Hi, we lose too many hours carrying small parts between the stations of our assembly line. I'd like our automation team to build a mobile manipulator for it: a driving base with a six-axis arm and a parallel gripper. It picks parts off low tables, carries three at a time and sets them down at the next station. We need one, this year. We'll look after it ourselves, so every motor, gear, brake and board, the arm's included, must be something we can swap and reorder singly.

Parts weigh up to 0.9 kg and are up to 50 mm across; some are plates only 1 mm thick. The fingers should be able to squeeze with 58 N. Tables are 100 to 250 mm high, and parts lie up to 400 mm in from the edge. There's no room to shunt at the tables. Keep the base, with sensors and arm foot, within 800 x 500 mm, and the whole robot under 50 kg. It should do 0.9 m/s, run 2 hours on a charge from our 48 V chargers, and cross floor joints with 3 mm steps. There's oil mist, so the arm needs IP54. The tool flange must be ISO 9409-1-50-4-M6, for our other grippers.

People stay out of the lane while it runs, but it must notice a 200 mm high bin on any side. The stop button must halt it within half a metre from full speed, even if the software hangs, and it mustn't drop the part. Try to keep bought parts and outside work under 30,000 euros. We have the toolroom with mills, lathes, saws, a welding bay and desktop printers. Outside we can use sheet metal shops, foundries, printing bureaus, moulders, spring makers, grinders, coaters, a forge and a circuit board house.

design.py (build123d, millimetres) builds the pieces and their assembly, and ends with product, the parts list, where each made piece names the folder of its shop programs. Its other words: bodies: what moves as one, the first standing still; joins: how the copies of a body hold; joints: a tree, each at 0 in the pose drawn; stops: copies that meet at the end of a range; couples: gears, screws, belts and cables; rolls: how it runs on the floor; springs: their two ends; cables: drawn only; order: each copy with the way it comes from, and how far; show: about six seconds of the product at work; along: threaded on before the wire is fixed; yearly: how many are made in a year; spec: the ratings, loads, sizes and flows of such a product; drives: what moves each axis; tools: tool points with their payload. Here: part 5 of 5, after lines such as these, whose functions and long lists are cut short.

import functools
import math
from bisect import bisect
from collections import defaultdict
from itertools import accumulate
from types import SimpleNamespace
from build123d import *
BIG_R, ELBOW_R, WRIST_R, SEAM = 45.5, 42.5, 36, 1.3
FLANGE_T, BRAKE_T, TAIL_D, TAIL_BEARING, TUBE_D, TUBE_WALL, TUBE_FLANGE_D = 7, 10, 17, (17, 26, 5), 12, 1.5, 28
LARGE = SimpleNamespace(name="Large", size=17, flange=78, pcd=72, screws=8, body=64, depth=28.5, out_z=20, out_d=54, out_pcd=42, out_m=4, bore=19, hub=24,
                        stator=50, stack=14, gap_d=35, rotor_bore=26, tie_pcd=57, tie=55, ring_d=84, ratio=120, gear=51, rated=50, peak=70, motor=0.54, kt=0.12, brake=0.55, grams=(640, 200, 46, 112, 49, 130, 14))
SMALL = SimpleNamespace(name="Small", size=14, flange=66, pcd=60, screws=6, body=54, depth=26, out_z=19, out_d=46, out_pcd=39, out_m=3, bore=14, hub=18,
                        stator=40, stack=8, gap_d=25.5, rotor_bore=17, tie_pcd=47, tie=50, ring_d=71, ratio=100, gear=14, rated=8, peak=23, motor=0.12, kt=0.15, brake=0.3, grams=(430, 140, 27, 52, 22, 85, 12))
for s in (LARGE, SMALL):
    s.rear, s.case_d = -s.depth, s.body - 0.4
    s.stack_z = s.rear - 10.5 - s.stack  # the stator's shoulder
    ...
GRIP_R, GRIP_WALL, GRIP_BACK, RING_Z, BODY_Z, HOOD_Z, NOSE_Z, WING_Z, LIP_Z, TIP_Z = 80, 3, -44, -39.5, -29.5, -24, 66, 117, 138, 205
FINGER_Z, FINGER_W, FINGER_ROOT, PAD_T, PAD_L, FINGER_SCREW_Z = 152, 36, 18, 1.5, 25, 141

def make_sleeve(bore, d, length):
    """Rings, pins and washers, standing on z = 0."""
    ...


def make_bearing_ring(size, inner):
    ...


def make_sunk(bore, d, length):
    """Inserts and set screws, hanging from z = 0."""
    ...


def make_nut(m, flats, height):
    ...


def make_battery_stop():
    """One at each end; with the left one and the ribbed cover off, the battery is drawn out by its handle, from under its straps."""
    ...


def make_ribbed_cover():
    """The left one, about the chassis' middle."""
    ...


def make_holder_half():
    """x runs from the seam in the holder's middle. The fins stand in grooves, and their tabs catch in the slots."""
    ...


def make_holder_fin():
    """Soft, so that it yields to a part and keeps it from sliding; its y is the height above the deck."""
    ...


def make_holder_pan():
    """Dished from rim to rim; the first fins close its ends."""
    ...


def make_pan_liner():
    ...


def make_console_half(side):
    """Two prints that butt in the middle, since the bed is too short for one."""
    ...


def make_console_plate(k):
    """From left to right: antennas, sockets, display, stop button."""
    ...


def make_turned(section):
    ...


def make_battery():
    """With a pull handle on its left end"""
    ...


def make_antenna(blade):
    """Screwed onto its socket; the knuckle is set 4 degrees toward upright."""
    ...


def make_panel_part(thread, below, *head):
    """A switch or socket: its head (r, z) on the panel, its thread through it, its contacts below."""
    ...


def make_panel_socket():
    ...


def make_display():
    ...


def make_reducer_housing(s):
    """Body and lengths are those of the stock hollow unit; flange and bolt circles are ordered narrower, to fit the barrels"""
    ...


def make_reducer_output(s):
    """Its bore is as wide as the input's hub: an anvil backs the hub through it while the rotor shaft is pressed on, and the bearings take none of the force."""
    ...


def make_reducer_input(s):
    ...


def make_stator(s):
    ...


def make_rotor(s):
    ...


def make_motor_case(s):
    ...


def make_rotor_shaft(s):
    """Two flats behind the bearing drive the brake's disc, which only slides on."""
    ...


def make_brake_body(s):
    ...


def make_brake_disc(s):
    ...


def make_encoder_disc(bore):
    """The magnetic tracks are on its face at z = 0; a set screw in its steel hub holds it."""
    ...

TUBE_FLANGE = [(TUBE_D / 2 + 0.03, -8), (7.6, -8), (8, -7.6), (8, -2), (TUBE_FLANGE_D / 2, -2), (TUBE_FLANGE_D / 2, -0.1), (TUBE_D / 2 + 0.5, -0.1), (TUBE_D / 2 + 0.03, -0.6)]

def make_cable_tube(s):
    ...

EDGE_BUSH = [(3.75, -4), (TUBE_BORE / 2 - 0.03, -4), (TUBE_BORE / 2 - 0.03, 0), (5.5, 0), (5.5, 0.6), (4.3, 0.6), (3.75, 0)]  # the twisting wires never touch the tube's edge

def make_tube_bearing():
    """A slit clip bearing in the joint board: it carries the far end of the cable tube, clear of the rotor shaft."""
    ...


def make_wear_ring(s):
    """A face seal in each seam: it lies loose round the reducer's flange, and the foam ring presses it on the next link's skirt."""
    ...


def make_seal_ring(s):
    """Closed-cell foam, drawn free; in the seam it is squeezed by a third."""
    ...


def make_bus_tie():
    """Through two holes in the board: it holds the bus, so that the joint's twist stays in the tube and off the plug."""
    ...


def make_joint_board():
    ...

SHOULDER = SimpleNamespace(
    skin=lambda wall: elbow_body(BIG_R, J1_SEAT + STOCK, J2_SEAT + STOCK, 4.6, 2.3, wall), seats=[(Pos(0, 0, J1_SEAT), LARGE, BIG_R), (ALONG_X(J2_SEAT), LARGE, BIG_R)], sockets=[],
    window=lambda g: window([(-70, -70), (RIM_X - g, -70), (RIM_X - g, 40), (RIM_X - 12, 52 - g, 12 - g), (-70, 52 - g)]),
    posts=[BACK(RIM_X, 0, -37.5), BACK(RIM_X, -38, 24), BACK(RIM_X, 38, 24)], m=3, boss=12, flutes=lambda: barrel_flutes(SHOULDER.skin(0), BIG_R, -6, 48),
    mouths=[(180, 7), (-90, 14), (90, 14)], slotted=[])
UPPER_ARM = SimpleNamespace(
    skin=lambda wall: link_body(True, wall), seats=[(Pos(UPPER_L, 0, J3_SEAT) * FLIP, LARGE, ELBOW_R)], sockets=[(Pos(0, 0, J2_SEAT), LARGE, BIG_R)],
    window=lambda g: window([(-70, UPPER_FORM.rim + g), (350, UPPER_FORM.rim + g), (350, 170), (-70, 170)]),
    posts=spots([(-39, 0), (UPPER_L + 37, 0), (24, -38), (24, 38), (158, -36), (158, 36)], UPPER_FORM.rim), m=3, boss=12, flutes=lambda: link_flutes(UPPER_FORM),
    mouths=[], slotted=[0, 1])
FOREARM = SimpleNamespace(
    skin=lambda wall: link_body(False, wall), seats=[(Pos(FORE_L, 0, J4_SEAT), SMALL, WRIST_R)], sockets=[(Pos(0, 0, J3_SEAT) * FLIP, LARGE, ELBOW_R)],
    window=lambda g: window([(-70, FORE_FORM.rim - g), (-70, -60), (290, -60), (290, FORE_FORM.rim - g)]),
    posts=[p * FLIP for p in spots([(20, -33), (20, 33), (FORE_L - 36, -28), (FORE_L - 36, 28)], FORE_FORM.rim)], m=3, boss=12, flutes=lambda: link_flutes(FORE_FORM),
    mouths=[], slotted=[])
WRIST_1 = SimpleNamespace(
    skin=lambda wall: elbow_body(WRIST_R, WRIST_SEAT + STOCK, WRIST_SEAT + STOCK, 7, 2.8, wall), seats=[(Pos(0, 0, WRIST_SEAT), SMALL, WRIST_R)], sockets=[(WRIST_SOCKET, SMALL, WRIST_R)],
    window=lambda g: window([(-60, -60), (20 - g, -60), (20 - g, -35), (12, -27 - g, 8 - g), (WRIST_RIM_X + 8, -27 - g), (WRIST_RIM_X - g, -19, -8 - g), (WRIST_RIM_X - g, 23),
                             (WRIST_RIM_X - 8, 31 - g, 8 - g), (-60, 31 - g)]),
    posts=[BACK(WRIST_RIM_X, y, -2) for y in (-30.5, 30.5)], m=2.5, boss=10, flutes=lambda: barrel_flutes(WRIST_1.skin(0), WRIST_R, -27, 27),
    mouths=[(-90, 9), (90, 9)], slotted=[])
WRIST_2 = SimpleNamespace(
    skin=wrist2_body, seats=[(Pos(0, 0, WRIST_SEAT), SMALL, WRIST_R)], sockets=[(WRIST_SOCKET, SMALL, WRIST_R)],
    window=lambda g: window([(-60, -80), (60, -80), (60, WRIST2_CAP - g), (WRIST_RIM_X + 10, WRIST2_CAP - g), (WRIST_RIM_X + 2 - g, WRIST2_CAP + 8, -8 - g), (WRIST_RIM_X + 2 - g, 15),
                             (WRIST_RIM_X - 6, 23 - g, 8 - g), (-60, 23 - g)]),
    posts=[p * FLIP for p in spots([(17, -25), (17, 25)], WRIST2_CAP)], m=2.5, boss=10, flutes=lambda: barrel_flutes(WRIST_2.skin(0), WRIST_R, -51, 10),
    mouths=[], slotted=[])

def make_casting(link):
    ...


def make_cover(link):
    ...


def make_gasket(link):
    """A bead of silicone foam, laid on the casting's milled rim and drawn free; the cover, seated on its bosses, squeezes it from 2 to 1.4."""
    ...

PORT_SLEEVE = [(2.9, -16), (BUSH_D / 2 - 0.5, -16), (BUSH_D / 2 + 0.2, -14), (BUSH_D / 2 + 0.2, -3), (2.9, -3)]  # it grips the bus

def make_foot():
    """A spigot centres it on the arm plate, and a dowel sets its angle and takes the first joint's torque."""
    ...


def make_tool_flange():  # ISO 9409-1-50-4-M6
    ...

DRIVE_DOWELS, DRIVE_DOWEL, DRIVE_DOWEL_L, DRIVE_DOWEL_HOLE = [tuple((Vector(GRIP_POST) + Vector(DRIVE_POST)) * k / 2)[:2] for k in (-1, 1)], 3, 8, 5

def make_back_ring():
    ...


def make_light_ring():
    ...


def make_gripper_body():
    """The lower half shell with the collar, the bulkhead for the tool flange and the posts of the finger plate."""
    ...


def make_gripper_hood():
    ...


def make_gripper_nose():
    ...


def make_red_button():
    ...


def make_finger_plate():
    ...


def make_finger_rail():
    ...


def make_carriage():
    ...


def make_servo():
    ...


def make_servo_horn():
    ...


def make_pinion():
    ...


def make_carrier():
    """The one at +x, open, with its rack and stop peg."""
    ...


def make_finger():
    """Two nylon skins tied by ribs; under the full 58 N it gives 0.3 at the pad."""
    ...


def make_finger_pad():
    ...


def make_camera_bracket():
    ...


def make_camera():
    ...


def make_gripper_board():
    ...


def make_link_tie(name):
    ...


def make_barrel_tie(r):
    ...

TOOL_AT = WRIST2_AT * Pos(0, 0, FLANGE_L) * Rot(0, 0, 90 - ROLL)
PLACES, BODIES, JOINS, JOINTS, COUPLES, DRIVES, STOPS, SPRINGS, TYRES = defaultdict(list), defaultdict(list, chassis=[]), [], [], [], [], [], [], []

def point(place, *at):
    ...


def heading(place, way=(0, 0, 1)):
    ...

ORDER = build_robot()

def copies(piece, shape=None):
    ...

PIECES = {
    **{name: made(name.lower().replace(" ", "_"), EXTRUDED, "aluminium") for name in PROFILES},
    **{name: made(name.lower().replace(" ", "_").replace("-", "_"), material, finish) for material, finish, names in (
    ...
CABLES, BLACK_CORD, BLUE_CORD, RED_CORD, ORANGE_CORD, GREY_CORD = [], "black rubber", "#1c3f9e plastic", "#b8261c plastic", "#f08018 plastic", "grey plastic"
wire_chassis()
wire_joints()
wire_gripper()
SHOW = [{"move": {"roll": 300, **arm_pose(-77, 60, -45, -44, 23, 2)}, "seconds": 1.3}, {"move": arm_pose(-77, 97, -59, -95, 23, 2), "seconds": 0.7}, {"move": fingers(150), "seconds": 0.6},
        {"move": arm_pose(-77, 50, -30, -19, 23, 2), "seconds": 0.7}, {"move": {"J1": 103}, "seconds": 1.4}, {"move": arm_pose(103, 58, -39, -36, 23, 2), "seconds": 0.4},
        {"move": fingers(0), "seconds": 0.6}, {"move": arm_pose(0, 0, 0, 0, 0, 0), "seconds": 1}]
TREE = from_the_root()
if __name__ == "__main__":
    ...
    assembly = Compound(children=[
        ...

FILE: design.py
        *copies("Holder half", make_holder_half()),  # Holder half
        *copies("Holder pan", make_holder_pan()),  # Holder pan
        *copies("Pan liner", make_pan_liner()),  # Pan liner
        *copies("Holder fin", make_holder_fin()),  # Holder fin
        *copies("Left console half", make_console_half(-1)),  # Left console half
        *copies("Right console half", make_console_half(1)),  # Right console half
        *copies("Antenna plate", make_console_plate(0)),  # Antenna plate
        *copies("Antenna socket", make_turned([(0, -10), (3, -10), (3, 0), (4.5, 0), (4.5, 2), (2, 2), (2, 10), (0, 10)])),  # Antenna socket
        *copies("Antenna nut", make_nut(6, 8, 2)),  # Antenna nut
        *copies("Rod antenna", make_antenna(False)),  # Rod antenna
        *copies("Blade antenna", make_antenna(True)),  # Blade antenna
        *copies("Socket plate", make_console_plate(1)),  # Socket plate
        *copies("Panel socket", make_panel_socket()),  # Panel socket
        *copies("Nut M3", make_nut(3, 5.5, 2.4)),  # Nut M3
        *copies("Display plate", make_console_plate(2)),  # Display plate
        *copies("Display", make_display()),  # Display
        *copies("Stop plate", make_console_plate(3)),  # Stop plate
        *copies("Stop button", make_panel_part(22, 48, (15, 0), (15, 8), (11, 10), (11, 15), (20, 17), (20, 26), (14, 31, 10))),  # Stop button
        *copies("Reset button", make_panel_part(12, 22, (8, 0), (7, 2), (4.5, 2), (4.5, 4))),  # Reset button
        *copies("Panel nut M12", make_nut(12, 17, 4)),  # Panel nut M12
        *copies("Battery stop", make_battery_stop()),  # Battery stop
        *copies("Battery", make_battery()),  # Battery
        *copies("Ribbed cover", make_ribbed_cover()),  # Ribbed cover
        *copies("Shoulder", make_casting(SHOULDER)),  # Shoulder
        *copies("Large reducer housing", make_reducer_housing(LARGE)),  # Large reducer housing
        *copies("Large reducer output", make_reducer_output(LARGE)),  # Large reducer output
        *copies("Large reducer input", make_reducer_input(LARGE)),  # Large reducer input
        *copies("Large rotor shaft", make_rotor_shaft(LARGE)),  # Large rotor shaft
        *copies("Large motor rotor", make_rotor(LARGE)),  # Large motor rotor
        *copies("Large motor case", make_motor_case(LARGE)),  # Large motor case
        *copies("Large motor stator", make_stator(LARGE)),  # Large motor stator
        *copies("Rotor bearing outer ring", make_bearing_ring(TAIL_BEARING, False)),  # Rotor bearing outer ring
        *copies("Rotor bearing inner ring", make_bearing_ring(TAIL_BEARING, True)),  # Rotor bearing inner ring
        *copies("Large brake", make_brake_body(LARGE)),  # Large brake
        *copies("Large brake disc", make_brake_disc(LARGE)),  # Large brake disc
        *copies("Motor encoder ring", make_encoder_disc(TAIL_D + 0.02)),  # Motor encoder ring
        *copies("Set screw", make_sunk(0, 2, 4)),  # Set screw
        *copies("Joint board", make_joint_board()),  # Joint board
        *copies("Tube bearing", make_tube_bearing()),  # Tube bearing
        *copies("Tube flange", make_turned(TUBE_FLANGE)),  # Tube flange
        *copies("Large cable tube", make_cable_tube(LARGE)),  # Large cable tube
        *copies("Edge bush", make_turned(EDGE_BUSH)),  # Edge bush
        *copies("Output encoder ring", make_encoder_disc(TUBE_D + 0.02)),  # Output encoder ring
        *copies("Output dowel", make_sleeve(0, 3, 10)),  # Output dowel
        *copies("Large seal ring", make_seal_ring(LARGE)),  # Large seal ring
        *copies("Large wear ring", make_wear_ring(LARGE)),  # Large wear ring
        *copies("Bus tie", make_bus_tie()),  # Bus tie
        *copies("Foot", make_foot()),  # Foot
        *copies("Port sleeve", make_turned(PORT_SLEEVE)),  # Port sleeve
        *copies("Shoulder gasket", make_gasket(SHOULDER)),  # Shoulder gasket
        *copies("Shoulder cover", make_cover(SHOULDER)),  # Shoulder cover
        *copies("Upper arm", make_casting(UPPER_ARM)),  # Upper arm
        *copies("Upper arm gasket", make_gasket(UPPER_ARM)),  # Upper arm gasket
        *copies("Upper arm cover", make_cover(UPPER_ARM)),  # Upper arm cover
        *copies("Forearm", make_casting(FOREARM)),  # Forearm
        *copies("Small reducer housing", make_reducer_housing(SMALL)),  # Small reducer housing
        *copies("Small reducer output", make_reducer_output(SMALL)),  # Small reducer output
        *copies("Small reducer input", make_reducer_input(SMALL)),  # Small reducer input

        *copies("Small rotor shaft", make_rotor_shaft(SMALL)),  # Small rotor shaft
        *copies("Small motor rotor", make_rotor(SMALL)),  # Small motor rotor
        *copies("Small motor case", make_motor_case(SMALL)),  # Small motor case
        *copies("Small motor stator", make_stator(SMALL)),  # Small motor stator
        *copies("Small brake", make_brake_body(SMALL)),  # Small brake
        *copies("Small brake disc", make_brake_disc(SMALL)),  # Small brake disc
        *copies("Small cable tube", make_cable_tube(SMALL)),  # Small cable tube
        *copies("Small seal ring", make_seal_ring(SMALL)),  # Small seal ring
        *copies("Small wear ring", make_wear_ring(SMALL)),  # Small wear ring
        *copies("Forearm gasket", make_gasket(FOREARM)),  # Forearm gasket
        *copies("Forearm cover", make_cover(FOREARM)),  # Forearm cover
        *copies("First wrist", make_casting(WRIST_1)),  # First wrist
        *copies("First wrist gasket", make_gasket(WRIST_1)),  # First wrist gasket
        *copies("First wrist cover", make_cover(WRIST_1)),  # First wrist cover
        *copies("Second wrist", make_casting(WRIST_2)),  # Second wrist
        *copies("Second wrist gasket", make_gasket(WRIST_2)),  # Second wrist gasket
        *copies("Second wrist cover", make_cover(WRIST_2)),  # Second wrist cover
        *copies("Tool flange", make_tool_flange()),  # Tool flange
        *copies("Tool dowel", make_sleeve(0, 6, 12)),  # Tool dowel
        *copies("Shoulder end tie", make_link_tie("Shoulder end tie")),  # Shoulder end tie
        *copies("Elbow end tie", make_link_tie("Elbow end tie")),  # Elbow end tie
        *copies("Lower forearm tie", make_link_tie("Lower forearm tie")),  # Lower forearm tie
        *copies("Upper forearm tie", make_link_tie("Upper forearm tie")),  # Upper forearm tie
        *copies("Column tie", make_barrel_tie(BIG_R)),  # Column tie
        *copies("Elbow tie", make_barrel_tie(ELBOW_R)),  # Elbow tie
        *copies("Wrist tie", make_barrel_tie(WRIST_R)),  # Wrist tie
        *copies("Gripper body", make_gripper_body()),  # Gripper body
        *copies("Insert", make_sunk(3, 4, 5)),  # Insert
        *copies("Light ring", make_light_ring()),  # Light ring
        *copies("Back ring", make_back_ring()),  # Back ring
        *copies("LED ring", make_sleeve(126, 132, 2)),  # LED ring
        *copies("Gripper board", make_gripper_board()),  # Gripper board
        *copies("Finger plate", make_finger_plate()),  # Finger plate
        *copies("Plate dowel", make_sleeve(0, DRIVE_DOWEL, DRIVE_DOWEL_L)),  # Plate dowel
        *copies("Finger rail", make_finger_rail()),  # Finger rail
        *copies("Finger carriage", make_carriage()),  # Finger carriage
        *copies("Finger servo", make_servo()),  # Finger servo
        *copies("Finger servo horn", make_servo_horn()),  # Finger servo horn
        *copies("Pinion", make_pinion()),  # Pinion
        *copies("Finger carrier", make_carrier()),  # Finger carrier
        *copies("Finger", make_finger()),  # Finger
        *copies("Finger pad", make_finger_pad()),  # Finger pad
        *copies("Gripper hood", make_gripper_hood()),  # Gripper hood
        *copies("Hood washer", make_sleeve(3.2, 9, 0.8)),  # Hood washer
        *copies("Gripper nose", make_gripper_nose()),  # Gripper nose
        *copies("Teach button", make_red_button()),  # Teach button
        *copies("Camera bracket", make_camera_bracket()),  # Camera bracket
        *copies("Depth camera", make_camera()),  # Depth camera
        *copies("Loop tie", make_barrel_tie(5.8)),  # Loop tie
        *copies("Cap screw M5x16"),  # Cap screw M5x16
        *copies("Cap screw M4x10"),  # Cap screw M4x10
        *copies("Cap screw M3x20"),  # Cap screw M3x20
        *copies("Button screw M6x20"),  # Button screw M6x20
        *copies("Countersunk screw M4x14"),  # Countersunk screw M4x14
        *copies("Cap screw M5x12"),  # Cap screw M5x12
        *copies("Cap screw M4x12"),  # Cap screw M4x12
        *copies("Button screw M4x6"),  # Button screw M4x6
        *copies("Button screw M3x6"),  # Button screw M3x6
        *copies("Button screw M3x8"),  # Button screw M3x8
        *copies("Button screw M4x8"),  # Button screw M4x8
        *copies("Cap screw M5x25"),  # Cap screw M5x25
        *copies("Cap screw M4x8"),  # Cap screw M4x8
        *copies("Button screw M2.5x6"),  # Button screw M2.5x6
        *copies("Plastic screw 2.9x9.5"),  # Plastic screw 2.9x9.5
        *copies("Plastic screw 2.9x13"),  # Plastic screw 2.9x13
        *copies("Cap screw M3x55"),  # Cap screw M3x55
        *copies("Cap screw M3x14"),  # Cap screw M3x14
        *copies("Cap screw M8x22"),  # Cap screw M8x22
        *copies("Cap screw M3x10"),  # Cap screw M3x10
        *copies("Cap screw M3x50"),  # Cap screw M3x50
        *copies("Cap screw M3x12"),  # Cap screw M3x12
        *copies("Cap screw M2.5x10"),  # Cap screw M2.5x10
        *copies("Plastic screw 2.9x22"),  # Plastic screw 2.9x22
        *copies("Cap screw M6x16"),  # Cap screw M6x16
        *copies("Cap screw M3x6"),  # Cap screw M3x6
        *copies("Button screw M2.5x8"),  # Button screw M2.5x8
        *copies("Cap screw M2.5x16"),  # Cap screw M2.5x16
        *copies("Cap screw M3x8"),  # Cap screw M3x8
        *copies("Button screw M3x20"),  # Button screw M3x20
    ])

product = {
    "name": "Mobile manipulator with mecanum chassis, six-axis arm and parallel gripper",
    "yearly": 1,
    "pieces": PIECES,
    "bodies": dict(BODIES),
    "joins": JOINS,
    "joints": TREE,
    "stops": STOPS,
    "springs": SPRINGS,
    "couples": COUPLES,
    "drives": DRIVES,
    "rolls": {"along": [-1, 0, 0], "wheels": TYRES},
    "tools": [{"on": "Gripper nose-1", "at": point(TOOL_AT, 0, 0, TIP_Z - PAD_L / 2), "payload_kg": 0.9}],
    "cables": CABLES,
    "order": ORDER,
    "show": SHOW,
    "spec": {"grams": 47000,
             "volts": 48, "run_hours": 2, "mates": [["Tool flange-1", "PCD 50"]],
             "loads": [{"on": "Finger pad-1", "newtons": 58, "way": heading(TOOL_AT, (1, 0, 0))}]},
}
